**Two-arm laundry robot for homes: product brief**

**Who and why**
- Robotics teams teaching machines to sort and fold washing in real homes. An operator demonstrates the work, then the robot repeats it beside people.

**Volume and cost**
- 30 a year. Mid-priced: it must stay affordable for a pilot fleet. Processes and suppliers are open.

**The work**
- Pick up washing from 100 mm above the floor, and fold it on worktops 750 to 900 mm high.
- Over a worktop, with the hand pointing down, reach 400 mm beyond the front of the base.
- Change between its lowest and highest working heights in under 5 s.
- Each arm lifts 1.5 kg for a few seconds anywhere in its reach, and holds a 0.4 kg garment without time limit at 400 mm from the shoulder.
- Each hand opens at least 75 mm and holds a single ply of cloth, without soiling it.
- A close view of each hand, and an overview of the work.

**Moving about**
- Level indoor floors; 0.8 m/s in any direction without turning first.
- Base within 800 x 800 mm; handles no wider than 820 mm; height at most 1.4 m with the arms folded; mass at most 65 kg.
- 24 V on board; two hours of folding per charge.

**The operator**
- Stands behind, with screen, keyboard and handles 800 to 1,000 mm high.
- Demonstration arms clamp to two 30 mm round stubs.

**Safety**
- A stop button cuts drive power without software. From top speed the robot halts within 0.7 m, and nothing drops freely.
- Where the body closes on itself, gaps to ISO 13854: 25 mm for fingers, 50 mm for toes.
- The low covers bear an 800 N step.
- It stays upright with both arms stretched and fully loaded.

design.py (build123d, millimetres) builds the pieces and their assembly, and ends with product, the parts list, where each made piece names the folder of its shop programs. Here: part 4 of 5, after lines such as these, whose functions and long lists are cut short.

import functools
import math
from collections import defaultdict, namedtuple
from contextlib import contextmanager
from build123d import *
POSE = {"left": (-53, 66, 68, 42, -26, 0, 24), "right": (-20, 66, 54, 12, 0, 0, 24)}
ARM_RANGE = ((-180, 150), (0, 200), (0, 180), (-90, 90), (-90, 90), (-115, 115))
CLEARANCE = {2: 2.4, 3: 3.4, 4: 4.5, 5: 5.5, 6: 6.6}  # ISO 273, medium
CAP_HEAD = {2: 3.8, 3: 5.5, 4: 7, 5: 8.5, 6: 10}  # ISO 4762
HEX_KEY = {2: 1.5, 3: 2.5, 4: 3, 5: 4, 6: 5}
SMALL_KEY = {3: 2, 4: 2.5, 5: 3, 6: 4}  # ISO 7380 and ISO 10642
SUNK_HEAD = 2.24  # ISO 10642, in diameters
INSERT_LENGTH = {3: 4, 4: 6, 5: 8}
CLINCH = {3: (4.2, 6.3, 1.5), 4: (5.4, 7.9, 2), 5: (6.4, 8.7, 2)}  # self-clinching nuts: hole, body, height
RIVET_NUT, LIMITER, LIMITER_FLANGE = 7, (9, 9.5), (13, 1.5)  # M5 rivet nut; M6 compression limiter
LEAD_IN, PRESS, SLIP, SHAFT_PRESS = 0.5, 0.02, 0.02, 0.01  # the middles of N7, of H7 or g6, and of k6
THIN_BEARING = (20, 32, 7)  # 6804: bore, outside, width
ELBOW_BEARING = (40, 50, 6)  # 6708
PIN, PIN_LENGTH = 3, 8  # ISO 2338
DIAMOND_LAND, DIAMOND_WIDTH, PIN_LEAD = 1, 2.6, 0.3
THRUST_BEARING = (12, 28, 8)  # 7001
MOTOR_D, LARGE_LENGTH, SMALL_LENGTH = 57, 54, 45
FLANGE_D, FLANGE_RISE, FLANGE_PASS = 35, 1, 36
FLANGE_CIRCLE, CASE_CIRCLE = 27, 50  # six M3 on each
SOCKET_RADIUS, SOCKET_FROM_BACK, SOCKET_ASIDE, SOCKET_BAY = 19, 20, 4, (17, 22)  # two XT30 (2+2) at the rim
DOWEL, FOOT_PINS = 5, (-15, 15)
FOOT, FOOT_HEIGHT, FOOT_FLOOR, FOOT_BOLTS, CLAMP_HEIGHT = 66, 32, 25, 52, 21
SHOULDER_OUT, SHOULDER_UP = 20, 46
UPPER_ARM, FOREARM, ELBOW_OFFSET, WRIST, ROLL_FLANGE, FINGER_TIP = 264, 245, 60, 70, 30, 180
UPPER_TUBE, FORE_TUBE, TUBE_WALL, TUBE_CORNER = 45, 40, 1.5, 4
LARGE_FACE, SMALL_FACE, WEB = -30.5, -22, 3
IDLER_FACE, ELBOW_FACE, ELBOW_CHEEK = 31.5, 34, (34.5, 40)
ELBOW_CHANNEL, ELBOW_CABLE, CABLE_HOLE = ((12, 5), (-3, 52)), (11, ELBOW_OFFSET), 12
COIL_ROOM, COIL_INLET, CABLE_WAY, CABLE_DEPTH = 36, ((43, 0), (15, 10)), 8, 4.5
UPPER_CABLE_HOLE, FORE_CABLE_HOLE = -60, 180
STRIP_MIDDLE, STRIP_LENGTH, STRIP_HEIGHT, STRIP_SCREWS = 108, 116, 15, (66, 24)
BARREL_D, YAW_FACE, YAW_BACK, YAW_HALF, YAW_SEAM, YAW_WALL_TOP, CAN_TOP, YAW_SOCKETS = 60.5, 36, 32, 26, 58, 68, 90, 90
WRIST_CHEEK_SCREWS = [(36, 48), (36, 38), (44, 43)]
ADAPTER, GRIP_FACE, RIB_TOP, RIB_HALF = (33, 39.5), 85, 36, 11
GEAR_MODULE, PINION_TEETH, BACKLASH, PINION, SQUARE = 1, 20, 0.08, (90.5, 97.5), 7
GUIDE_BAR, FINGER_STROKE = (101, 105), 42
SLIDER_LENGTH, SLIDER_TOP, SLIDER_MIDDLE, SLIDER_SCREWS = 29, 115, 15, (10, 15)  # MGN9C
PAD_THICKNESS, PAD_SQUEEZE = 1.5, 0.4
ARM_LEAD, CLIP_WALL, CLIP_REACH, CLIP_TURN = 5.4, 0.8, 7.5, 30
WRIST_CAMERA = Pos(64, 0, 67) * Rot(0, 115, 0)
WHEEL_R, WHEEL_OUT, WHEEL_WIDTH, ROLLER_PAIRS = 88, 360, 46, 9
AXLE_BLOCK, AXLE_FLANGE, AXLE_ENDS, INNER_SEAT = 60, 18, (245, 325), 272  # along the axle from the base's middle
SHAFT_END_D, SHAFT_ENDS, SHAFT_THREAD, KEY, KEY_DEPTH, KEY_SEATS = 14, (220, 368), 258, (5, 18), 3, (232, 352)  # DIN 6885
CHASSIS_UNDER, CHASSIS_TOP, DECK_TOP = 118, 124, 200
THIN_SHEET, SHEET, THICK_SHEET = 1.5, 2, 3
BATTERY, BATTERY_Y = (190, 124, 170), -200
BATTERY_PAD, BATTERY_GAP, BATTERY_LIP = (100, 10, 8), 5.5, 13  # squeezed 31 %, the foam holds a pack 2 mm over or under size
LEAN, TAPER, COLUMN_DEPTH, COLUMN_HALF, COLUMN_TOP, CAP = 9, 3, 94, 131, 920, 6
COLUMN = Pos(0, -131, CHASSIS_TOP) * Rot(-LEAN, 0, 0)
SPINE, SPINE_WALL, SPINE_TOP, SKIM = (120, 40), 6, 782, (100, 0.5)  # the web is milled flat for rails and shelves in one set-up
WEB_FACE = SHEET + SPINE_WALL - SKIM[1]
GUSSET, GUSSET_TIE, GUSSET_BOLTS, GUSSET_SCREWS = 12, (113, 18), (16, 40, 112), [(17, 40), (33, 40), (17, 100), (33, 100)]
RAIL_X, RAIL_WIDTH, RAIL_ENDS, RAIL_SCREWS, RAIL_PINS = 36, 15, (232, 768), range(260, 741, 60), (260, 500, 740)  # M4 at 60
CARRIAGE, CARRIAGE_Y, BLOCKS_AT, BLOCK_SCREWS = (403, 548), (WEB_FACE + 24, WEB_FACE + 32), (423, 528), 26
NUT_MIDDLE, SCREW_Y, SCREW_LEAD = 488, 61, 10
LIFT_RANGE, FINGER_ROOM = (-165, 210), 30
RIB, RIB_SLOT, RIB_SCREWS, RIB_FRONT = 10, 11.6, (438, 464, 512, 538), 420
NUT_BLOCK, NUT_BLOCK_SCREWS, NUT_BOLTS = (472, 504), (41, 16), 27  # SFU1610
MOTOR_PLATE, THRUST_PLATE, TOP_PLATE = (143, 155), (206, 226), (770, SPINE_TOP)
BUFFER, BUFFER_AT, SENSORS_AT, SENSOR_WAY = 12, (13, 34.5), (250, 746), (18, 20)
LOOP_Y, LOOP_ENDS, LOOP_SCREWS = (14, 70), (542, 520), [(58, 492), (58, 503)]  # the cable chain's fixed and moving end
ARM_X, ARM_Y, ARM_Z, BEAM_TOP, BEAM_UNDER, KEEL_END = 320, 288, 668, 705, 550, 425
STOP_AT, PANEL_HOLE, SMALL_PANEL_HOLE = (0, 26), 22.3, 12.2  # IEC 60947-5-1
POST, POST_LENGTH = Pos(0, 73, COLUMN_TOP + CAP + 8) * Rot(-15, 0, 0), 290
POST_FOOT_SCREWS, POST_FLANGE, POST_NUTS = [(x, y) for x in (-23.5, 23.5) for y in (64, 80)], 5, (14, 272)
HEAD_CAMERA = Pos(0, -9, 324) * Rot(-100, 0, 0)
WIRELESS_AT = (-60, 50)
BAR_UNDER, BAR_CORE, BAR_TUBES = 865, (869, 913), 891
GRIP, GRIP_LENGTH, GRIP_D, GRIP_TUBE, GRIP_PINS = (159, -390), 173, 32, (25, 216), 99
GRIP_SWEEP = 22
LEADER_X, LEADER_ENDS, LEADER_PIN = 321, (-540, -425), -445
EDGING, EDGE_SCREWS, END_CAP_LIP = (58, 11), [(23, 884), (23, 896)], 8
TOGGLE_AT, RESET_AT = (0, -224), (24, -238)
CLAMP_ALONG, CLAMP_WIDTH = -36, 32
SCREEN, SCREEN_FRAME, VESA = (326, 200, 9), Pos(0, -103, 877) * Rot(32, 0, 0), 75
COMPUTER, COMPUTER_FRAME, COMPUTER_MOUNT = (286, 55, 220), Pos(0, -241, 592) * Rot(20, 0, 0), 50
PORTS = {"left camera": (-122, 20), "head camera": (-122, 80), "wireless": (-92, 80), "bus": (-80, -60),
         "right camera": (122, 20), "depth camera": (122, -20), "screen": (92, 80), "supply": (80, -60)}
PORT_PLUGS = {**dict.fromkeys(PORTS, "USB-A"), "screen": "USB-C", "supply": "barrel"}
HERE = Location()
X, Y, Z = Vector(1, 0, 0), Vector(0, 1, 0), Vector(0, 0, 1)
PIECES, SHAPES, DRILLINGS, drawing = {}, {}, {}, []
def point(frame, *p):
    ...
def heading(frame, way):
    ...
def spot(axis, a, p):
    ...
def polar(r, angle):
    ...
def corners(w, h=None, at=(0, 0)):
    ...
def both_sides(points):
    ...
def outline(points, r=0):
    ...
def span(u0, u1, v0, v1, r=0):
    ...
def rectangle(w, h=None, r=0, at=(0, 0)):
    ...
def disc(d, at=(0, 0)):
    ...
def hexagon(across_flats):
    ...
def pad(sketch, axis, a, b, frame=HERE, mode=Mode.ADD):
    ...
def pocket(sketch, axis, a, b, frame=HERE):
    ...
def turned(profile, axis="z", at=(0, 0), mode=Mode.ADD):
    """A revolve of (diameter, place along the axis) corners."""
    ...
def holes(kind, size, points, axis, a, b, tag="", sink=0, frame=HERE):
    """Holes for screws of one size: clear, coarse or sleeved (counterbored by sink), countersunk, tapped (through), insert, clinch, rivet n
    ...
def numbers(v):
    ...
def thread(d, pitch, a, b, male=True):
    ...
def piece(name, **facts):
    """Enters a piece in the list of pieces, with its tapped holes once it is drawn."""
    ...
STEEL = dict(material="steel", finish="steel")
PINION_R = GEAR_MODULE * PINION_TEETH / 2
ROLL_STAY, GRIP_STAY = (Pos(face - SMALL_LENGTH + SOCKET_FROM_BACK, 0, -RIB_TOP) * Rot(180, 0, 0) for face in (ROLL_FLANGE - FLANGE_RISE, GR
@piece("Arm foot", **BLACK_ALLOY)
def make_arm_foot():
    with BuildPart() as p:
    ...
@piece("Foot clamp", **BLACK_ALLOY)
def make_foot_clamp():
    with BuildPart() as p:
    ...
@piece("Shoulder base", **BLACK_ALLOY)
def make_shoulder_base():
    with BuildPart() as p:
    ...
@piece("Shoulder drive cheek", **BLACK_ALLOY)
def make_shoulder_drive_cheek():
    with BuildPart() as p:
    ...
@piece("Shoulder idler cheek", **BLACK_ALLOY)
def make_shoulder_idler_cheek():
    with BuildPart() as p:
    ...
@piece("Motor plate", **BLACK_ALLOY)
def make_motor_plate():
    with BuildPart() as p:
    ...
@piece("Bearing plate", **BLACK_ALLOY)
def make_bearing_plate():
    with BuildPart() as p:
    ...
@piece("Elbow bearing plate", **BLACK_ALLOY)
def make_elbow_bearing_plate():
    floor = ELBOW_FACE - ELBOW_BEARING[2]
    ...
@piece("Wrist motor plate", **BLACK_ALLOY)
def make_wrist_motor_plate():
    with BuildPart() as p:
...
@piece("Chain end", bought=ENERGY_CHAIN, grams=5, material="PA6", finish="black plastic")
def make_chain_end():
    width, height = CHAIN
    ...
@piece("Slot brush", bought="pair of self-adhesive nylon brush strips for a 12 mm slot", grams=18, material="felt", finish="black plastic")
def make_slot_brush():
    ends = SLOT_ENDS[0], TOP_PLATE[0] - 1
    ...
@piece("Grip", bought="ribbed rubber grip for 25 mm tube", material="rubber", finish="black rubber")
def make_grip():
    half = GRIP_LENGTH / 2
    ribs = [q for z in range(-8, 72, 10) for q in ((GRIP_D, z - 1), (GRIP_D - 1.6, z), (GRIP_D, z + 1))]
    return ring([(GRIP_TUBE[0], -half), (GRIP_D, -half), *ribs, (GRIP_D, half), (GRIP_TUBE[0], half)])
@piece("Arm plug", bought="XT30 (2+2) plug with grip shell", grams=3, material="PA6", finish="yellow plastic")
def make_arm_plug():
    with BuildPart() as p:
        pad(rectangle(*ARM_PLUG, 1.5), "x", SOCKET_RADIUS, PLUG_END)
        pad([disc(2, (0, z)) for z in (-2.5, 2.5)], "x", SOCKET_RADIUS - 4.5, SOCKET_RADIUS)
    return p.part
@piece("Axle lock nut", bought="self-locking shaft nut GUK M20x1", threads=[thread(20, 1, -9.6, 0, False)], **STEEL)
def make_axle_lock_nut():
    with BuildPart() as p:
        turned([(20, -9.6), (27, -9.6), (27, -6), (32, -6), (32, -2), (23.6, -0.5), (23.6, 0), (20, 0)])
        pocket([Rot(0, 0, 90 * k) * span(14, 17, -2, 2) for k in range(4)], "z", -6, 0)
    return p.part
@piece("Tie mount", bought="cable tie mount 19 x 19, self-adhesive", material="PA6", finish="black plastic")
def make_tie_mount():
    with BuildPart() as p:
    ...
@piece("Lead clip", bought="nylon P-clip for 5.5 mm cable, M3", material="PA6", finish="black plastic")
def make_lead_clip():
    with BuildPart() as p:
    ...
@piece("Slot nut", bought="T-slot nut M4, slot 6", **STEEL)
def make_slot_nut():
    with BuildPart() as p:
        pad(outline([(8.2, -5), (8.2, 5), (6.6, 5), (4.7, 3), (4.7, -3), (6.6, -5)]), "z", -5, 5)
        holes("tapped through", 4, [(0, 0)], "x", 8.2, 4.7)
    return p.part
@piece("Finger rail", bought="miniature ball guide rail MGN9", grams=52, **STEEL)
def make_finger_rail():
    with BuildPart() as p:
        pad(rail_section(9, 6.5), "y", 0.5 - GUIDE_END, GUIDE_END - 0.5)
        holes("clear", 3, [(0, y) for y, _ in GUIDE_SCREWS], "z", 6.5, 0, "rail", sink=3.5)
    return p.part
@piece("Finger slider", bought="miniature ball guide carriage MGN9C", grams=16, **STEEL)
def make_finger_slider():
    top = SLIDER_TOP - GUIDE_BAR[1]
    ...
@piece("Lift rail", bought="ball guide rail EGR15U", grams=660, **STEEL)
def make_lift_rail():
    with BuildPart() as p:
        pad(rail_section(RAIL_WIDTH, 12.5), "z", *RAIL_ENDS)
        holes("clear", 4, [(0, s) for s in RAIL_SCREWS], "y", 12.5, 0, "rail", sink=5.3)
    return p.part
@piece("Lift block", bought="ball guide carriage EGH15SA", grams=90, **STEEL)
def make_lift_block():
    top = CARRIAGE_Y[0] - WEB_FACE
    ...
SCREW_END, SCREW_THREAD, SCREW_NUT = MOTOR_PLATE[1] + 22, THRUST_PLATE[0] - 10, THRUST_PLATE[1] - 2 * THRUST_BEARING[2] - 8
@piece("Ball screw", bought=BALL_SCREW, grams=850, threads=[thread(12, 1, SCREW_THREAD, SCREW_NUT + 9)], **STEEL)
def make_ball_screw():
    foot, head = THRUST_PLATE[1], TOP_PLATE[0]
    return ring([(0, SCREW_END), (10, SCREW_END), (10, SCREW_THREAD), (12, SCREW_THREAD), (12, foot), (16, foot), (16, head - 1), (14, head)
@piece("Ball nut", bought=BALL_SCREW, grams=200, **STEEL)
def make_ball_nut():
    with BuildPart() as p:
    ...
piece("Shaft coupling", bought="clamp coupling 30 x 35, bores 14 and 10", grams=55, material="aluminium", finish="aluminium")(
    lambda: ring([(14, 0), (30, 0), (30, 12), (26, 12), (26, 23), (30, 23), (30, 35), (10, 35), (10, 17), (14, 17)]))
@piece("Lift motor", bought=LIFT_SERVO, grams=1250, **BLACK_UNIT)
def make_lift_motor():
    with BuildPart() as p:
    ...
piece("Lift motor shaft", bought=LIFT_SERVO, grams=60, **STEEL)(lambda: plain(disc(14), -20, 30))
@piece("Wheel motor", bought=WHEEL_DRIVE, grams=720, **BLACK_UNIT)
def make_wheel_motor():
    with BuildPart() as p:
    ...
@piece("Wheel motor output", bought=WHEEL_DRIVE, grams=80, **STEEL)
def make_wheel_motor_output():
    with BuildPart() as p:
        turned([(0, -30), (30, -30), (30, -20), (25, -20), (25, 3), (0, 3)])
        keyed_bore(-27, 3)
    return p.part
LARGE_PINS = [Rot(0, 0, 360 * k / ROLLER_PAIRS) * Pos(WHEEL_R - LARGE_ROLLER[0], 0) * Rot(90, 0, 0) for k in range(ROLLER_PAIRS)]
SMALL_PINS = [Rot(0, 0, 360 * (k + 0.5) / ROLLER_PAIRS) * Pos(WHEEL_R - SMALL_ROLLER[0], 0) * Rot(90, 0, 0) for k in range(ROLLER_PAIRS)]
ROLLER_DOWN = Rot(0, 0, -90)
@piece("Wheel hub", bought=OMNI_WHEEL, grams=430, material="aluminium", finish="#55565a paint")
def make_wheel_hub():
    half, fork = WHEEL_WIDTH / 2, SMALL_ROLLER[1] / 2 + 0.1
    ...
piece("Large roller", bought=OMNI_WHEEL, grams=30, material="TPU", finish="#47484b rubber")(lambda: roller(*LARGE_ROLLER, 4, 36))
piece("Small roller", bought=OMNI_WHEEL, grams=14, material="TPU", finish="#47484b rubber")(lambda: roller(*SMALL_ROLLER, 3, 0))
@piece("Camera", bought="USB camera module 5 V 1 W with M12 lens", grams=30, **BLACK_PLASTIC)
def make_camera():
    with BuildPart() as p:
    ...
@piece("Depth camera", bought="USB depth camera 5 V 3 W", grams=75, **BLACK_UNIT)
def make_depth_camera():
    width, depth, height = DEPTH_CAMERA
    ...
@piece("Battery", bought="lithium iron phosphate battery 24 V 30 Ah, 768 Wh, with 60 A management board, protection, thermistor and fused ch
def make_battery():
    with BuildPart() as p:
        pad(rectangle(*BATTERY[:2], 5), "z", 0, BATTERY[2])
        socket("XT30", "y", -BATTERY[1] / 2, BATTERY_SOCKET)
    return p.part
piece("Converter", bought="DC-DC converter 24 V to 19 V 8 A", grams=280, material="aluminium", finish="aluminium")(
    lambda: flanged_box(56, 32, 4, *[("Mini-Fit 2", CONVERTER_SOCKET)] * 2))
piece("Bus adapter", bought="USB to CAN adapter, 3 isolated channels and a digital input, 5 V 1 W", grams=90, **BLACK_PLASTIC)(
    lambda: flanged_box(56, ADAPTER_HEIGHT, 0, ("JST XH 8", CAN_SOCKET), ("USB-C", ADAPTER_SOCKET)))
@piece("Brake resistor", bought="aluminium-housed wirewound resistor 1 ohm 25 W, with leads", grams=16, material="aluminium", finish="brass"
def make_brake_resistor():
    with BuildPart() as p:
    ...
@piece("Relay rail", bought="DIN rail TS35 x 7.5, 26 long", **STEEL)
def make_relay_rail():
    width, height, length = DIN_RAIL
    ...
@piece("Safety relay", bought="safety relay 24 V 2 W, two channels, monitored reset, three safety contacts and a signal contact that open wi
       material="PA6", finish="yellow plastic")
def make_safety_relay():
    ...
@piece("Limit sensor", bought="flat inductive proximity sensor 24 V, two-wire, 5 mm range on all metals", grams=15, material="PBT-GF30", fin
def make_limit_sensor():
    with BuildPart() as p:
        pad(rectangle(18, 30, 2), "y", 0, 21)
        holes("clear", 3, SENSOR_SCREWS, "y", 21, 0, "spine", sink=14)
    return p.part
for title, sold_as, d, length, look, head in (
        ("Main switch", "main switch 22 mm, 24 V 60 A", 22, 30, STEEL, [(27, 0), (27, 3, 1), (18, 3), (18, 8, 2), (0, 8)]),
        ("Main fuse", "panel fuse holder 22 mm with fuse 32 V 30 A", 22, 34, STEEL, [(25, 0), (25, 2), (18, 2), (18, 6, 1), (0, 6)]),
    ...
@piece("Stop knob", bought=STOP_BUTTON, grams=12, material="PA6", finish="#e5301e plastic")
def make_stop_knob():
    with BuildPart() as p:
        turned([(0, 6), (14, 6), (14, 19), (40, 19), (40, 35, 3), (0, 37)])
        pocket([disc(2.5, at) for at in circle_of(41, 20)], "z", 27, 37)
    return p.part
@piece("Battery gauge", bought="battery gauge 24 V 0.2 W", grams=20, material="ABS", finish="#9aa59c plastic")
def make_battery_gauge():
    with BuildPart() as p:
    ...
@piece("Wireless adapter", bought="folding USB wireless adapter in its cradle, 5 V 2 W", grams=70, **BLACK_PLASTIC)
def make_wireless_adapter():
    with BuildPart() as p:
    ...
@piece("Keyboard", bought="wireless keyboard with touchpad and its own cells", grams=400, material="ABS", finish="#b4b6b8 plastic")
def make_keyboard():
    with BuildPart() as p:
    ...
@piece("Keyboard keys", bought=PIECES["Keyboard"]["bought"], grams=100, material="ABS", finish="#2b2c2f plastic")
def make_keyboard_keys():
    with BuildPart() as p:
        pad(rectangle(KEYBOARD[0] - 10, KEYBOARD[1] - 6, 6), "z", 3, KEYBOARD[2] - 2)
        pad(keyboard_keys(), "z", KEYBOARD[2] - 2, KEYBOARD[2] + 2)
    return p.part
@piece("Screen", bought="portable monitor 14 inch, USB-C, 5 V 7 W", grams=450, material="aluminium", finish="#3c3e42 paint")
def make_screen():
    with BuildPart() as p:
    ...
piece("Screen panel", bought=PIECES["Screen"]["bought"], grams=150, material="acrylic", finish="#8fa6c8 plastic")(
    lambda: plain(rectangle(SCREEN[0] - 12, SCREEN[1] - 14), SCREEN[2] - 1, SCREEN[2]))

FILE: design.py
@piece("Computer", bought="slim desktop computer 19 V 90 W with fan", grams=2600, material="aluminium", finish="#101012 paint")
def make_computer():
    width, depth, height = COMPUTER
    with BuildPart() as p:
        pad(span(-width / 2, width / 2, -depth, 0, 8), "z", -height / 2, height / 2 - 3)
        pad(span(3 - width / 2, width / 2 - 3, 3 - depth, -3, 5), "z", height / 2 - 3, height / 2)
        for side in (-1, 1):
            pocket([rectangle(5, 85, 2, (y, z)) for y in (-18, -28, -38) for z in (-50, 45)], "x", side * width / 2, side * (width / 2 - 3))
        pocket([rectangle(13, 6, at=(x, -28)) for x in (-60, -40)] + [disc(12, (20, -28))], "z", height / 2 - 2, height / 2)
        for name, at in PORTS.items():
            socket(PORT_PLUGS[name], "y", 0, at, 1)
        holes("tapped", 4, corners(VESA, at=(0, COMPUTER_MOUNT)), "y", 0, -8)
    return p.part


@piece("Computer rim", bought=PIECES["Computer"]["bought"], grams=20, material="aluminium", finish="aluminium")
def make_computer_rim():
    width, depth, height = COMPUTER
    with BuildPart() as p:
        pad(span(-width / 2, width / 2, -depth, 0, 8), "z", height / 2 - 3, height / 2)
        pocket(span(3 - width / 2, width / 2 - 3, 3 - depth, -3, 5), "z", height / 2 - 3, height / 2)
    return p.part


# ======== Standard parts ========

STANDARDS = {"Cap screw": "ISO4762", "Bright screw": "ISO4762", "Button screw": "ISO7380", "Black screw": "ISO7380", "Sunk screw": "ISO10642"}


def screw(standard, d, length):
    shank = [(0, -length), (0.77 * d, -length), (d, 0.12 * d - length)]
    if standard == "ISO4762":
        head, key = [(d, 0), (CAP_HEAD[d], 0), (CAP_HEAD[d], 0.9 * d), (CAP_HEAD[d] - d / 6, d), (0, d)], HEX_KEY[d]
    elif standard == "ISO7380":
        across = min(1.9 * d, 10.5)
        head, key = [(d, 0), (across, 0), (across, 0.08 * d), (0.9 * across, 0.22 * d), (0.42 * across, 0.55 * d), (0, 0.55 * d)], SMALL_KEY[d]
    else:
        head, key = [(d, -0.62 * d), (SUNK_HEAD * d, 0), (0, 0)], SMALL_KEY[d]
    with BuildPart() as p:
        turned(shank + head)
        pocket(hexagon(key), "z", head[-1][1] - 0.45 * d, head[-1][1])
    return p.part


def stock_screw(name):
    kind, size = name.rsplit(" M", 1)
    if name not in PIECES:
        look = "zinc steel" if kind in ("Button screw", "Bright screw") else "blackened steel"
        piece(name, bought=f"{STANDARDS[kind]} M{size}", finish=look)(functools.partial(screw, STANDARDS[kind], *map(int, size.split("x"))))
    return int(size.split("x")[1])


for size, length in INSERT_LENGTH.items():
    piece(f"Insert M{size}", bought=f"INSERT M{size}x{length}")(functools.partial(plain, disc(size + 1), -length, 0, size))
for size, (hole, body, height) in CLINCH.items():
    piece(f"Clinch nut M{size}", bought=f"CLINCH M{size}")(functools.partial(ring, [(size, -0.9), (hole, -0.9), (hole, 0), (body, 0), (body, height), (size, height)]))
for title, d, length, lead in (("Dowel", DOWEL, 16, 0.5), ("Stub pin", DOWEL, 8, 0.5), ("Flange pin", PIN, PIN_LENGTH, PIN_LEAD)):
    piece(title, bought=f"ISO2338 {d}x{length}")(functools.partial(ring, [(0, 0), (d - 2 * lead, 0), (d, lead), (d, length - lead), (d - 2 * lead, length), (0, length)]))
piece("Rivet nut M5", bought="knurled steel rivet nut M5, flush head", threads=[thread(5, 0.8, -11, -5, False)], **STEEL)(
    lambda: ring([(5, -11), (RIVET_NUT, -11), (RIVET_NUT, 0), (5.6, 0), (5.6, -5), (5, -5)]))
piece("Limiter M6", bought="knurled steel compression limiter M6 with flange", **STEEL)(
    lambda: ring([(CLEARANCE[6], -LIMITER[1]), (LIMITER[0], -LIMITER[1]), (LIMITER[0], 0), (LIMITER_FLANGE[0], 0), LIMITER_FLANGE, (CLEARANCE[6], LIMITER_FLANGE[1])]))


@piece("Diamond pin", bought="hardened diamond locating pin 3 x 8, shank m6, head 2.98", **STEEL)
def make_diamond_pin():
    # Relieved along x, which points at the flange's pilot: the pilot centres the link, and the lands clock it
    head, neck = PIN - SLIP, PIN_LENGTH / 2
    edge = math.sqrt(head**2 - DIAMOND_LAND**2) / 2
    relief = [(DIAMOND_LAND / 2, edge), (DIAMOND_WIDTH / 2, 0), (DIAMOND_LAND / 2, -edge), (PIN, -PIN), (PIN, PIN)]
    with BuildPart() as p:
        turned([(0, 0), (PIN - 2 * PIN_LEAD, 0), (PIN, PIN_LEAD), (PIN, neck), (head, neck), (head, PIN_LENGTH - PIN_LEAD), (head - 2 * PIN_LEAD, PIN_LENGTH), (0, PIN_LENGTH)])
        for turn in (0, 180):
            pocket(outline(relief), "z", neck, PIN_LENGTH, Rot(0, 0, turn))
    return p.part


# ======== Putting it together: each copy's place and body, in the order of assembly ========

PLACES, BODIES, JOINS, JOINTS, COUPLES, STOPS, DRIVES, TOOLS, ROLLING = defaultdict(list), defaultdict(list), [], [], [], [], [], [], []
ORDER, BENDS, NAMED = [], [], {}
benches = [ORDER]


def place_of(copy):
    name, _, number = copy.rpartition("-")
    return PLACES[name][int(number) - 1]


def body_of(copy):
    return next(body for body, members in BODIES.items() if copy in members)


def new(name, place, body):
    PLACES[name].append(place)
    BODIES[body].append(f"{name}-{len(PLACES[name])}")
    return BODIES[body][-1]

def step(items, way=None, travel=40):
    benches[-1].append({"put": list(items), **({"from": numbers(way), "travel": travel} if way else {})})


def join(how, *pair):
    JOINS.append([*pair, how])


@contextmanager
def bench(name, way=None, travel=60):
    """What is built aside, and then comes in as one."""
    benches.append([])
    yield
    steps = benches.pop()
    benches[-1].append({"group": name, "steps": steps})
    step(["@" + name], way, travel)


def holes_of(copy):
    name = copy.rpartition("-")[0]
    SHAPES[name]()
    return DRILLINGS[name]


FITTINGS = {"insert": "Insert M{}", "clinch": "Clinch nut M{}", "rivet nut": "Rivet nut M{}", "sleeved": "Limiter M{}", "pinned": "Diamond pin"}


def fill(copy, chosen, name, travel):
    """Puts a screw, or the fitting that it is made for, into each of these holes."""
    sides = defaultdict(list)
    for hole in chosen:
        place = place_of(copy) * Plane(hole.at + hole.along * hole.sink, z_dir=-hole.along).location
        if hole.kind == "clinch":
            place *= Pos(0, 0, -hole.depth) * Rot(180, 0, 0)
        if hole.kind == "pinned":
            place = place_of(copy) * Plane(hole.at + hole.along * hole.depth, x_dir=X, z_dir=-hole.along).location
        if hole.kind == "sleeved" and name:
            place *= Pos(0, 0, LIMITER_FLANGE[1])
        sides[tuple(numbers(heading(place, Z)))].append(new(name or FITTINGS[hole.kind].format(hole.size), place, body_of(copy)))
    for way, items in sides.items():
        step(items, way, travel + max(hole.sink for hole in chosen))
    return [item for items in sides.values() for item in items]


def put(name, place, body, way=None, travel=40):
    """One copy, which comes from a way of its own frame; it gets its inserts, sleeves, pins and captive nuts first."""
    copy = new(name, place, body)
    way = way and heading(place, way)
    if seats := [hole for hole in holes_of(copy) if hole.kind in FITTINGS]:
        with bench(f"{copy} with inserts", way, travel):
            step([copy])
            for insert in fill(copy, seats, None, 12):
                join("press", insert, copy)  # inserts are melted in and rivet nuts upset
    else:
        step([copy], way, travel)
    return copy


def fasten(copy, tag, name, beyond=2):
    """Screws that go into metal get medium thread locker."""
    return fill(copy, [hole for hole in holes_of(copy) if hole.tag == tag], name, stock_screw(name) + beyond)


def press_pins(copy, tag, standing, name="Flange pin", relieved=None):
    for hole in holes_of(copy):
        if hole.tag == tag:
            place = place_of(copy) * Plane(hole.at, x_dir=relieved, z_dir=-hole.along).location * Pos(0, 0, standing - PIN_LENGTH)
            join("press", put(name, place, body_of(copy), Z, 12), copy)


def end_screw(name, place, body):
    return put(name, place, body, Z, stock_screw(name) + 20)


def unit(names, places, bodies, way=None, travel=60):
    pair = [new(*facts) for facts in zip(names, places, bodies)]
    step(pair, way and heading(places[0], way), travel)
    return pair


def actuator(size, case, output, bodies, way):
    return unit((f"{size} actuator", f"{size} actuator output"), (case, output), bodies, way)


def ball_bearing(name, place, housing, turning, way, floats=False, travel=65):
    outer, inner = unit((f"{name} outer", f"{name} inner"), (place, place), (body_of(housing), turning), way, travel)
    if not floats:
        join("press", outer, housing)
    return inner


def pinned_clamp(name, place, pins):
    """The lower half of a clamp, with the pins that keep the arm's stub from turning in it."""
    with bench(f"{name} {len(PLACES[name]) + 1} with pins", -Z, 40):
        clamp = put(name, place, "carriage")
        for at in pins:
            join("press", put("Stub pin", place * Pos(*at, -CLAMP_HEIGHT), "carriage", -Z, 12), clamp)
    return clamp


def joint(name, kind, on, moves, frame, axis, travel=None, **more):
    JOINTS.append({"name": name, "type": kind, "on": on, "moves": moves, "at": numbers(frame.position), "axis": numbers(heading(frame, axis)),
                   **({"range": list(travel)} if travel else {}), **more})


def tie_mount(title, on, frame, at, normal, along):
    NAMED[title] = put("Tie mount", frame * Plane(at, x_dir=along, z_dir=normal).location, body_of(on), Z, 8)
    join("glue", NAMED[title], on)


def cable_grip(title, on, channel, share, face, way):
    a, b = (spot("y", face - way * CABLE_DEPTH / 2, end) for end in channel)
    NAMED[title] = put("Cable grip", place_of(on) * Plane(a + (b - a) * share, x_dir=Y, z_dir=b - a).location, body_of(on), X * way, 10)
    join("glue", NAMED[title], on)


def fit_camera(title, holder, frame):
    NAMED[f"{title} camera"] = put("Camera", frame, body_of(holder), Z)
    fasten(holder, "camera", "Bright screw M2x8")
    NAMED[f"{title} boot"] = put("Camera boot", frame, body_of(holder), -Z, 10)
    join("glue", NAMED[f"{title} boot"], holder)


def panel_fitting(name, place, wall, nut):
    NAMED[name] = put(name, place, "base", Z, 40)
    put(f"{nut} panel nut", place * Pos(0, 0, -wall) * Rot(180, 0, 0), "base", Z, 40)


def arm_frames(side):
    q = POSE[side]
    foot = Pos(ARM_X if side == "right" else -ARM_X, ARM_Y, ARM_Z) * Rot(0, 0, 90)
    yoke = foot * Pos(0, 0, FOOT_FLOOR + LARGE_LENGTH + FLANGE_RISE) * Rot(0, 0, q[0])
    upper = yoke * Pos(SHOULDER_OUT, 0, SHOULDER_UP) * Rot(0, q[1], 0)
    fore = upper * Pos(-UPPER_ARM, 0) * Rot(0, -q[2], 0)
    wrist = fore * Pos(FOREARM, 0, ELBOW_OFFSET) * Rot(0, q[3], 0)
    barrel = wrist * Pos(WRIST, 0) * Rot(0, 0, q[4])
    return foot, yoke, upper, fore, wrist, barrel, barrel * Rot(q[5], 0, 0)


def build_gripper(side, hand):
    body, opening, ahead = f"{side} hand", POSE[side][6], Rot(0, 90, 0)
    gear, turn = f"{side} pinion", math.degrees(1 / PINION_R)
    wheel = hand * Rot(-opening * turn, 0, 0)
    barrel = put("Gripper barrel", hand, body)
    motor = actuator("Small", *(frame * Pos(GRIP_FACE, 0) * ahead for frame in (hand, wheel)), (body, gear), -Z)
    fasten(barrel, "case", "Sunk screw M3x8")
    fasten(put("Pinion hub", wheel, gear, X), "flange", "Sunk screw M3x10")
    pinion = put("Pinion", wheel, gear, X)
    put("Pinion washer", wheel * Pos(PINION[1], 0) * ahead, gear, Z)
    end_screw("Button screw M3x8", wheel * Pos(PINION[1] + 0.8, 0) * ahead, gear)
    fingers, sliders, racks = {f"{side} finger {k + 1}": hand * Rot(180 * k, 0, 0) * Pos(0, opening) for k in range(2)}, {}, {}
    with bench(f"{side} finger guide", heading(hand, X)):
        guide = put("Finger guide", hand, body)
        with bench(f"{side} finger rail", heading(hand, X)):
            rail = put("Finger rail", hand * Pos(GUIDE_BAR[1], 0) * ahead, body)
            for finger, frame in fingers.items():
                sliders[finger] = put("Finger slider", frame * Pos(GUIDE_BAR[1], SLIDER_MIDDLE) * ahead, finger, Y, 70)
        fasten(rail, "rail", "Cap screw M3x6")
        for finger, frame in fingers.items():
            with bench(finger, heading(frame, Y), 110):
                jaw = put("Finger", frame, finger)
                plate = put("Pad plate", frame * Pos(0, PAD_THICKNESS), finger, -Y)
                fasten(jaw, "pad", "Cap screw M2x6")
                join("glue", put("Finger pad", frame, finger, -Y), plate)
                racks[finger] = put("Rack", frame, finger, -Z)
                fasten(jaw, "rack", "Cap screw M3x10")
            fasten(jaw, "slider", "Cap screw M3x10")
    fasten(guide, "barrel", "Cap screw M3x20")
    stroke = -opening - PAD_SQUEEZE, FINGER_STROKE - opening  # it closes past the pads' touch, to grip one ply of cloth
    joint(f"{side} grip", "hinge", body, gear, hand * Pos(GRIP_FACE, 0), -X, [way * turn for way in stroke])
    for finger, frame in fingers.items():
        joint(finger, "slide", body, finger, place_of(sliders[finger]), Y, stroke)
        COUPLES.append({"follows": finger, "drive": f"{side} grip", "ratio": 1 / turn, "between": [racks[finger], pinion]})
        STOPS.append({"joint": finger, "at": FINGER_STROKE - opening, "between": [sliders[finger], guide]})
    with bench(f"{side} wrist camera", heading(hand, Z)):
        holder = put("Wrist camera holder", hand, body)
        fit_camera(side, holder, hand * WRIST_CAMERA)
    fasten(holder, "barrel", "Button screw M3x10")
    TOOLS.append({"on": guide, "at": numbers(point(hand, FINGER_TIP - 20, 0, 0)), "payload_kg": 1.5})
    return barrel, motor

def build_arm(side, stub):
    foot, yoke, upper, fore, wrist, barrel, hand = arm_frames(side)
    links = ["carriage", *(f"{side} {link}" for link in ("shoulder", "upper arm", "forearm", "wrist", "roll barrel", "hand"))]
    shoulder, elbow, wrist_end = yoke * Pos(SHOULDER_OUT, 0, SHOULDER_UP), upper * Pos(-UPPER_ARM, 0), fore * Pos(FOREARM, 0, ELBOW_OFFSET) * Rot(0, 180, 0)
    large, small = (Pos(0, face) * Rot(90, 0, 0) for face in (LARGE_FACE, SMALL_FACE))
    motors = {}

    with bench(f"{side} foot", Z):
        block = put("Arm foot", foot, "carriage")
        motors[1] = actuator("Large", foot * Pos(0, 0, FOOT_FLOOR + LARGE_LENGTH) * Rot(0, 0, -90), yoke * Pos(0, 0, -FLANGE_RISE), links[:2], Z)
        fasten(block, "case", "Cap screw M3x10")
        end_screw("Cap screw M3x6", foot * Pos(CASE_CIRCLE / 2, 0, FOOT_FLOOR + LARGE_LENGTH), "carriage")  # J1's stop
    clamp = pinned_clamp("Foot clamp", foot, [(x, 0) for x in FOOT_PINS])
    fasten(block, "clamp", "Cap screw M5x45")
    join("clamp", block, stub)
    fasten(put("Shoulder base", yoke, links[1], Z), "flange", "Cap screw M3x12")
    drive_cheek = put("Shoulder drive cheek", shoulder, links[1], -Y)
    fasten(drive_cheek, "base", "Black screw M4x16")
    tie_mount(f"{side} foot", clamp, foot, (0, FOOT / 2, -12), Y, Z)
    NAMED[f"{side} plug"] = put("Arm plug", place_of(motors[1][0]) * Pos(0, SOCKET_ASIDE, SOCKET_FROM_BACK - LARGE_LENGTH), "carriage", X, 20)
    join("press", NAMED[f"{side} plug"], motors[1][0])  # its contacts grip it and a hand pulls it out

    with bench(f"{side} upper arm", heading(upper, Y), 90):
        tube = put("Upper arm tube", upper, links[2])
        put("Arm grommet", upper * Pos(UPPER_CABLE_HOLE, UPPER_TUBE / 2) * Rot(90, 0, 0), links[2], -Z, 10)
        ends = (2, upper * Rot(0, 180, 0), links[1]), (3, elbow, links[3])
        for _, end, _ in ends:
            NAMED[f"{side} tube open"] = put("Upper arm end", end, links[2], -X)
            join("glue", NAMED[f"{side} tube open"], tube)
        for (n, end, other), driven in zip(ends, (shoulder, fore)):
            with bench(f"{side} J{n} drive", heading(end, -X), 70):
                plate = put("Motor plate", end, links[2])
                motors[n] = actuator("Large", end * large, driven * large, (links[2], other), -Z)
                fasten(plate, "case", "Sunk screw M3x8")
            fasten(plate, "tube", "Cap screw M3x12")
            name, idler, face = ("Bearing plate", "Thin bearing", IDLER_FACE) if n == 2 else ("Elbow bearing plate", "Elbow bearing", ELBOW_FACE)
            with bench(f"{side} J{n} idler", heading(end, Y)):
                plate = put(name, end, links[2])
                ball_bearing(idler, end * Pos(0, face) * Rot(90, 0, 0), plate, other, -Z)
                if n == 3:
                    cable_grip(f"{side} inlet", plate, COIL_INLET, 0.45, ELBOW_FACE - ELBOW_BEARING[2] - CABLE_DEPTH, -1)
            fasten(plate, "tube", "Cap screw M3x12")
        tie_mount(f"{side} shoulder", tube, upper, (UPPER_CABLE_HOLE - 28, UPPER_TUBE / 2, 0), Y, X)
        tie_mount(f"{side} upper arm", tube, upper, (-125, 0, -UPPER_TUBE / 2), -Z, X)
    fasten(drive_cheek, "flange", "Cap screw M3x10")
    cheek = put("Shoulder idler cheek", shoulder, links[1], Y, 20)
    fasten(cheek, "base", "Black screw M4x16")

    with bench(f"{side} forearm", heading(fore, -Y), 70):
        tube = put("Forearm tube", fore, links[3])
        for way in (-1, 1):
            strip = new("Forearm strip", fore * Pos(STRIP_MIDDLE, way * (FORE_TUBE / 2 - TUBE_WALL), ELBOW_OFFSET) * Rot(-90 * way, 0, 0), links[3])
            benches[-1].append({"put": [strip], "path": [numbers(heading(fore, Y * -way * 8)), numbers(heading(fore, X * 180))]})
        fasten(tube, "strip", "Cap screw M2x6")
        put("Arm grommet", fore * Pos(FORE_CABLE_HOLE, FORE_TUBE / 2, ELBOW_OFFSET) * Rot(90, 0, 0), links[3], -Z, 10)
        for name, frame in (("Forearm root", fore), ("Forearm end", wrist_end)):
            join("glue", put(name, frame, links[3], -X), tube)
        drive_cheek = put("Elbow drive cheek", fore, links[3], -Y)
        fasten(drive_cheek, "root", "Cap screw M3x20")
        for title, x in (("elbow", 85), ("forearm", 125)):
            tie_mount(f"{side} {title}", tube, fore, (x, 0, ELBOW_OFFSET + FORE_TUBE / 2), Z, X)
    fasten(drive_cheek, "flange", "Cap screw M3x10")
    cheek = put("Elbow idler cheek", fore, links[3], Y, 30)
    cable_grip(f"{side} channel", cheek, ELBOW_CHANNEL, 0.45, ELBOW_CHEEK[1], 1)
    NAMED[f"{side} elbow open"] = fasten(cheek, "root", "Cap screw M3x20")[0]
    fasten(put("Elbow cover", fore * Pos(0, ELBOW_CHEEK[1]), links[3], Y), "cheek", "Black screw M3x6")
    cover = put("Forearm cover", fore, links[3], -X, 25)
    fasten(cover, "root", "Cap screw M2x6")
    tie_mount(f"{side} root", cover, fore, (0, 0, ELBOW_OFFSET - 2), -X, Z)
    with bench(f"{side} J4 drive", heading(fore, X)):
        plate = put("Wrist motor plate", wrist_end, links[3])
        motors[4] = actuator("Small", wrist_end * small, wrist * small, links[3:5], -Z)
        fasten(plate, "case", "Sunk screw M3x8")
    fasten(plate, "tube", "Sunk screw M3x12")
    plate = put("Wrist back plate", wrist_end, links[3], Y)
    fasten(plate, "tube", "Sunk screw M3x12")
    tie_mount(f"{side} forearm end", plate, wrist_end, (30, WEB - SMALL_FACE, 0), Y, X)

    with bench(f"{side} wrist", heading(wrist, X)):
        housing = put("Yaw housing", wrist, links[4])
        down = Pos(0, 0, YAW_FACE) * Rot(180, 0, 0)
        motors[5] = actuator("Small", wrist * Pos(WRIST, 0) * Rot(0, 0, YAW_SOCKETS) * down, barrel * down, links[4:6], -Z)
        fasten(housing, "case", "Sunk screw M3x8")
        can = put("Yaw can", wrist * Pos(WRIST, 0), links[4], Z)
        fasten(can, "case", "Button screw M3x14")
        fasten(housing, "can", "Button screw M3x8")
        roll = put("Roll barrel", barrel, links[5], -Z)
        fasten(roll, "flange", "Button screw M3x8")
        motors[6] = actuator("Small", *(frame * Pos(ROLL_FLANGE - FLANGE_RISE, 0) * Rot(0, 90, 0) for frame in (barrel, hand)), links[5:], -Z)
        fasten(roll, "case", "Sunk screw M3x8")
        with bench(f"{side} roll adapter", heading(hand, X)):
            adapter = put("Roll adapter", hand, links[6])
            press_pins(adapter, "flange pin", PIN_LENGTH / 2, "Diamond pin", Z)
            press_pins(adapter, "stop pin", 3.5)
        fasten(adapter, "flange", "Cap screw M3x10")
    cheek = put("Wrist drive cheek", wrist, links[4], -Y)
    fasten(cheek, "flange", "Cap screw M3x10")
    fasten(cheek, "housing", "Black screw M3x10")
    with bench(f"{side} wrist rest", heading(wrist, -Z)):
        bridge = put("Wrist bridge", wrist, links[4])
        join("glue", put("Wrist bumper", wrist, links[4], Y, 50), bridge)
    fasten(cheek, "bridge", "Black screw M3x10")
    cheek = put("Wrist cable cheek", wrist, links[4], Y)
    fasten(cheek, "housing", "Black screw M3x8")
    fasten(cheek, "bridge", "Black screw M3x8")
    tie_mount(f"{side} wrist", cheek, wrist, (28, YAW_HALF + THICK_SHEET, -6), Y, Z)
    clip = Plane(spot("y", YAW_HALF + THICK_SHEET, WRIST_CHEEK_SCREWS[0]), x_dir=spot("y", 0, polar(-1, CLIP_TURN)), z_dir=Y).location
    NAMED[f"{side} clip"] = put("Lead clip", wrist * clip, links[4], Z, 15)
    fasten(NAMED[f"{side} clip"], "foot", "Black screw M3x10")
    with bench(f"{side} gripper", heading(hand, X)):
        sleeve, motors[7] = build_gripper(side, hand)
    NAMED[f"{side} arm done"] = fasten(sleeve, "adapter", "Black screw M3x8")[-1]
    for title, place, link in (("roll stay", barrel * ROLL_STAY, links[5]), ("grip stay", hand * GRIP_STAY, links[6])):
        NAMED[f"{side} {title}"] = put("Lead stay", place, link, Z, 15)
        NAMED[f"{side} stays on"] = fasten(NAMED[f"{side} {title}"], "barrel", "Black screw M3x8")[-1]

    axes = (yoke, Z), (upper, Y), (fore, -Y), (wrist, Y), (barrel * Pos(0, 0, YAW_FACE), Z), (hand * Pos(ROLL_FLANGE, 0), X)
    for n, (frame, axis) in enumerate(axes):
        joint(f"{side} J{n + 1}", "hinge", *links[n:n + 2], frame, axis, [end - POSE[side][n] for end in ARM_RANGE[n]])
    for n, motor in motors.items():
        NAMED[f"{side} J{n}"] = motor[0]
        rated, peak = (12, 36) if n < 4 else (3, 7)  # the gripper's driver is set to 0.8 N m, which is 40 N on each finger
        DRIVES.append({"joint": f"{side} J{n}" if n < 7 else f"{side} grip", "by": motor, "rated": rated, "peak": peak, "speed": 285 if n < 7 else 480, "brake": False})


def build_wheel(name, axle):
    body, (inner, outer), width = f"{name} wheel", AXLE_ENDS, THIN_BEARING[2]
    with bench(f"{name} drive", -Z, 130):
        housing = put("Axle housing", axle, "base")
        ball_bearing("Thin bearing", axle * Pos(0, 0, INNER_SEAT), housing, body, -Z)
        with bench(f"{name} shaft", heading(axle, Z), 120):
            shaft = put("Wheel shaft", axle, body)
            join("press", shaft, ball_bearing("Thin bearing", axle * Pos(0, 0, OUTER_SEAT), housing, body, -Z, floats=True, travel=110))
            put("Axle spacer", axle * Pos(0, 0, INNER_SEAT + width), body, -Z, 110)
            for at in KEY_SEATS:
                put("Shaft key", axle * Pos(0, 0, at), body, Y, 10)
        put("Axle lock nut", axle * Pos(0, 0, INNER_SEAT), body, -Z, 60)
        motor = unit(("Wheel motor", "Wheel motor output"), [axle * Pos(0, 0, inner)] * 2, ("base", body), -Z)
        fasten(motor[0], "flange", "Cap screw M4x16")
        middle = axle * Pos(0, 0, WHEEL_OUT)
        wheel = [new("Wheel hub", middle, body)]
        for size, pins in (("Large", LARGE_PINS), ("Small", SMALL_PINS)):
            wheel += [new(f"{size} roller", middle * ROLLER_DOWN * pin, body) for pin in pins]
        step(wheel, heading(axle, Z), 50)
        put("Wheel washer", axle * Pos(0, 0, SHAFT_ENDS[1] + 1), body, Z)
        end_screw("Cap screw M5x12", axle * Pos(0, 0, SHAFT_ENDS[1] + 3), body)
        fasten(put("Hub cover", middle * Pos(0, 0, WHEEL_WIDTH / 2), body, Z), "hub", "Button screw M5x10")
    joint(body, "hinge", "base", body, axle * Pos(0, 0, outer), Z * math.copysign(1, -heading(axle, Z).X))
    DRIVES.append({"joint": body, "by": motor, "rated": 5, "peak": 12, "speed": 650, "brake": False})
    ROLLING.append([body, *wheel[1:]])
    NAMED[name] = motor[0]


def chain_end(title, side, n, body):
    NAMED[title] = put("Chain end", COLUMN * Pos(side * SPINE[0] / 2, LOOP_Y[n], LOOP_ENDS[n]) * Rot(0, 0, 90 - 90 * side), body, X)
    fasten(NAMED[title], "foot", "Sunk screw M3x8")


def build_lift():
    along_screw = lambda s: COLUMN * Pos(*SCREW_AXIS, s)
    spine = put("Spine", COLUMN, "base")
    press_pins(spine, "rail pin", 3)
    # The right rail lies against the pins. The left rail, the shelves and last the nut are tightened as the carriage is run to each end.
    for side in (-1, 1):
        fasten(put("Lift rail", COLUMN * Pos(side * RAIL_X, WEB_FACE), "base", Y, 60), "rail", "Cap screw M4x12")
    for title, s in zip(("lower sensor", "upper sensor"), SENSORS_AT):
        NAMED[title] = put("Limit sensor", COLUMN * Pos(0, WEB_FACE, s), "base", Y, 60)
        fasten(NAMED[title], "spine", "Cap screw M3x12")
    NAMED["spine"] = spine
    for k, s in enumerate(range(300, 691, 130)):
        tie_mount(f"sensor lead {k}", spine, COLUMN, (0, WEB_FACE, s), Y, Z)
    tie_mount("spine fork", spine, COLUMN, (SPINE_WALL - SPINE[0] / 2, 22, 84), X, Z)
    with bench("carriage", heading(COLUMN, Z), 620):
        plate = put("Carriage plate", COLUMN, "carriage")
        for side in (-1, 1):
            put("Carriage rib", COLUMN * Pos(side * RAIL_X, 0), "carriage", Y)
        fasten(plate, "rib", "Sunk screw M5x16")
        put("Nut block", COLUMN, "carriage", Y, 70)
        fasten(plate, "nut", "Sunk screw M4x16")
        for x, s in both_sides([(RAIL_X, s) for s in BLOCKS_AT]):
            put("Lift block", COLUMN * Pos(x, WEB_FACE, s), "carriage", -Y)
        fasten(plate, "block", "Cap screw M4x12")
        for title, side in (("left", -1), ("right", 1)):
            bracket = put("Cable bracket", COLUMN * Pos(side * (RAIL_X + RIB / 2), LOOP_Y[1], LOOP_MIDDLE) * Rot(0, 90 - 90 * side, 0), "carriage", X)
            fasten(bracket, "rib", "Cap screw M4x16")
            chain_end(f"{title} carriage", side, 1, "carriage")
        with bench("ball screw", heading(COLUMN, -Z), 360):
            # The top bearing is pressed onto its k6 journal by its inner ring, with the screw's bare lower end on the anvil; it then passes the nut block's bore.
            spindle, nut = unit(("Ball screw", "Ball nut"), (along_screw(0), along_screw(NUT_BLOCK[0])), ("lift screw", "carriage"))
            rings = unit(("Top bearing outer", "Top bearing inner"), [along_screw(TOP_PLATE[0])] * 2, ("base", "lift screw"), Z)
            join("press", spindle, rings[1])
        fasten(nut, "flange", "Cap screw M5x20")
    with bench("thrust bearing", heading(COLUMN, -Z), 230):
        lower = put("Thrust bearing plate", COLUMN, "base")
        for k in (2, 1):
            join("press", spindle, ball_bearing("Thrust bearing", along_screw(THRUST_PLATE[1] - k * THRUST_BEARING[2]), lower, "lift screw", Z))
        fasten(put("Bearing retainer", along_screw(THRUST_PLATE[1]), "base", Z), "plate", "Button screw M3x8")
        buffers = [put("Lift buffer", COLUMN * Pos(side * BUFFER_AT[0], BUFFER_AT[1], THRUST_PLATE[1]), "base", Z) for side in (-1, 1)]
    fasten(spine, "thrust", "Black screw M4x12")
    put("Screw lock nut", along_screw(SCREW_NUT), "lift screw", -Z, 210)
    coupling = put("Shaft coupling", along_screw(MOTOR_PLATE[1] + 3), "lift screw", -Z, 190)
    with bench("lift drive", heading(COLUMN, -Z), 170):
        put("Lift motor plate", COLUMN, "base")
        motor = unit(("Lift motor", "Lift motor shaft"), [along_screw(MOTOR_PLATE[0])] * 2, ("base", "lift screw"), -Z)
        fasten(motor[0], "flange", "Cap screw M4x16")
    fasten(spine, "motor", "Black screw M4x12")
    with bench("top bearing", heading(COLUMN, Z)):  # the plate slides over the floating outer ring
        upper = put("Top bearing plate", COLUMN, "base")
        buffers += [put("Lift buffer", COLUMN * Pos(side * BUFFER_AT[0], BUFFER_AT[1], TOP_PLATE[0] - BUFFER), "base", -Z) for side in (-1, 1)]
    fasten(spine, "top", "Black screw M4x12")
    tie_mount("stop lead", upper, COLUMN, (-21, 44, TOP_PLATE[1]), Z, Y)
    NAMED["lift open"] = NAMED["stop lead"]
    for title, side in (("left", -1), ("right", 1)):
        gusset = put("Column gusset", Pos(side * GUSSET_X, COLUMN.position.Y, CHASSIS_TOP), "base", X * side)
        tie_mount(f"{title} gusset", gusset, place_of(gusset), (side * GUSSET / 2, *GUSSET_TIE), X * side, Y)
        for y, s in GUSSET_SCREWS:
            end_screw("Cap screw M6x20", COLUMN * Pos(side * (GUSSET_X + GUSSET / 2), y, s) * Rot(0, 90 * side, 0), "base")
        chain_end(f"{title} spine", side, 0, "base")
        chain = put("Energy chain", COLUMN * Pos(side * CHAIN_X, 0), "base", X * side)
        BENDS.append([chain, NAMED[f"{title} carriage"]])
        for name, s in (("spine middle", 355), ("spine foot", 180)):
            tie_mount(f"{title} {name}", spine, COLUMN, (side * SPINE[0] / 2, LOOP_Y[0], s), X * side, Z)
    tie_mount("stop floor", "Column gusset-1", place_of("Column gusset-1"), (GUSSET / 2, *GUSSET_TIE), X, Y)
    for title, x in (("left riser", -20), ("riser", 0), ("right riser", 20)):
        tie_mount(title, spine, COLUMN, (x, SHEET, 270), -Y, Z)
    for shaft in (spindle, motor[1]):
        join("clamp", coupling, shaft)
    for buffer, shelf_copy in zip(buffers, (lower, lower, upper, upper)):
        join("glue", buffer, shelf_copy)
    joint("lift", "slide", "base", "carriage", along_screw(NUT_MIDDLE), Z, LIFT_RANGE)
    joint("lift screw", "hinge", "base", "lift screw", along_screw(THRUST_PLATE[1]), Z)
    COUPLES.append({"follows": "lift screw", "drive": "lift", "ratio": -360 / SCREW_LEAD, "between": [spindle, nut], "unit": True})
    STOPS.extend({"joint": "lift", "at": at, "between": [plate, buffer]} for at, buffer in zip(LIFT_RANGE, buffers[::2]))
    DRIVES.append({"joint": "lift", "by": motor, "rated": 360, "peak": 1000, "speed": 100, "brake": True})  # 0.64 N m on a 10 mm lead, at 90 %
    NAMED["lift"] = motor[0]


def build_handlebar():
    put("Handlebar bottom", Pos(0, 0, BAR_UNDER), "base")
    clamps = []
    for hand, side in (("Right", 1), ("Left", -1)):
        grip = Pos(side * GRIP[0], GRIP[1], BAR_TUBES) * Rot(0, 0, -side * GRIP_SWEEP)
        with bench(f"{hand.lower()} half of the handlebar", Z):
            core = put(f"{hand} handlebar core", HERE, "base")
            with bench(f"{hand.lower()} grip", -Z, 90):
                tube = put("Grip tube", grip, "base")
                rubber = put("Grip", grip * Rot(0, 90 * side, 0), "base", Z, 210)
                clamps.append(put(f"{hand} keyboard clamp", grip * Pos(side * CLAMP_ALONG, 0), "base", X * -side, 100))
                fasten(clamps[-1], "pinch", "Cap screw M4x16")
            for end in (-1, 1):
                put("Grip saddle", grip * Pos(end * GRIP_PINS, 0), "base", -Z)
            with bench(f"{hand.lower()} leader stub", -Y):
                leader = put("Leader stub", Pos(side * LEADER_X, 0, BAR_TUBES), "base")
                put("Leader plug", place_of(leader), "base", Y)
                join("press", put("Stub bush", place_of(leader) * Pos(0, LEADER_ENDS[0]) * Rot(90, 0, 0), "base", Z), leader)
            fasten(core, "facet", "Black screw M3x6")
        fasten(core, "bottom", "Button screw M4x45")
        join("press", rubber, tube)
        join("clamp", clamps[-1], rubber)
    return clamps


def close_handlebar():
    """Its switches are wired while the top is still off."""
    with bench("handlebar top", Z):
        top = put("Handlebar top", Pos(0, 0, BAR_CORE[1]), "base")
        for name, at in (("Enable switch", TOGGLE_AT), ("Reset button", RESET_AT)):
            panel_fitting(name, Pos(*at, BAR_CORE[1] + THIN_SHEET), THIN_SHEET, "Small")
    fasten(top, "bar", "Button screw M4x8")
    for hand, side in (("Right", 1), ("Left", -1)):
        fasten(put(f"{hand} end cap", HERE, "base", X * side), "core", "Button screw M3x8")
        for z in (BAR_UNDER + EDGING[1] / 2, BAR_CORE[1] + THIN_SHEET - EDGING[1] / 2):
            join("glue", put("Handlebar edging", bar_facet(side) * Pos(0, 0, z), "base", -Y, 15), f"{hand} handlebar core-1")


def build_cap():
    top = COLUMN_TOP + CAP
    cap = put("Column cap", HERE, "base")
    button = unit(("Stop button", "Stop knob"), [Pos(*STOP_AT, top)] * 2, ("base", "stop knob"), Z)
    put("Large panel nut", Pos(*STOP_AT, COLUMN_TOP) * Rot(180, 0, 0), "base", Z)
    joint("stop", "slide", "base", "stop knob", place_of(button[0]), Z, (-4, 0), holds_by=button)
    with bench("camera post", Z):
        post = put("Camera post", POST, "base")
        for s, way in zip(POST_NUTS, (-Z, Z)):
            for turn in (0, 180):
                put("Slot nut", POST * Pos(0, 0, s) * Rot(0, 0, turn), "base", way)
        foot = put("Post foot", HERE, "base", heading(POST, -Z))
        fasten(foot, "post", "Button screw M4x10")
        holder = put("Head camera holder", POST, "base", Z, 50)
        fasten(holder, "post", "Button screw M4x10")
        fit_camera("head", holder, POST * HEAD_CAMERA)
        for title, s in (("post top", 240), ("post foot", 75)):
            tie_mount(title, post, POST, (0, -10, s), -Y, Z)
    fasten(foot, "cap", "Button screw M4x12")
    NAMED.update(stop=button[0], wireless=put("Wireless adapter", Pos(*WIRELESS_AT, top), "base", Z))
    join("glue", NAMED["wireless"], cap)  # adhesive pad


def close_column(chassis):
    """The cap and the sides go on once all the wiring in the column is tied."""
    with bench("cap", Z):
        build_cap()
    sides = []
    for hand, side in (("Right", 1), ("Left", -1)):
        wall = COLUMN * Pos(side * COLUMN_HALF, 0) * Rot(0, -side * TAPER, 0)
        with bench(f"{hand.lower()} column side", X * side):
            sides.append(put(f"{hand} column side", wall, "base"))
            put(f"{hand} column corner", COLUMN, "base", X * -side)
            fasten(sides[-1], "trim", "Black screw M4x8")
        fasten(sides[-1], "back", "Black screw M4x8")
        fasten(sides[-1], "cap", "Black screw M4x10")
        for title, s in (("column", 470), ("column top", 740)):
            tie_mount(f"{hand.lower()} {title}", sides[-1], wall, (0, 48, s), X * side, Z)
    fasten(chassis, "pedestal", "Button screw M5x12")


def pad_bracket(bracket, bay):
    """Foam on the side, the ends and the roof of one half of the battery's bay."""
    wall, end, roof = BATTERY_BAY[0] / 2, BATTERY_BAY[1] / 2, BATTERY_BAY[2]
    lip = BATTERY[0] / 2 - BATTERY_LIP + BATTERY_PAD[1] / 2
    for at, along, normal in (((wall, 0, 9), Y, -X), ((wall, 0, roof - 16), Y, -X), ((lip, -end, roof / 2), Z, Y), ((lip, end, roof / 2), Z, -Y), ((lip, 0, roof), Y, -Z)):
        join("glue", put("Battery pad", bay * Plane(at, x_dir=along, z_dir=normal).location, "base", Z, 12), bracket)
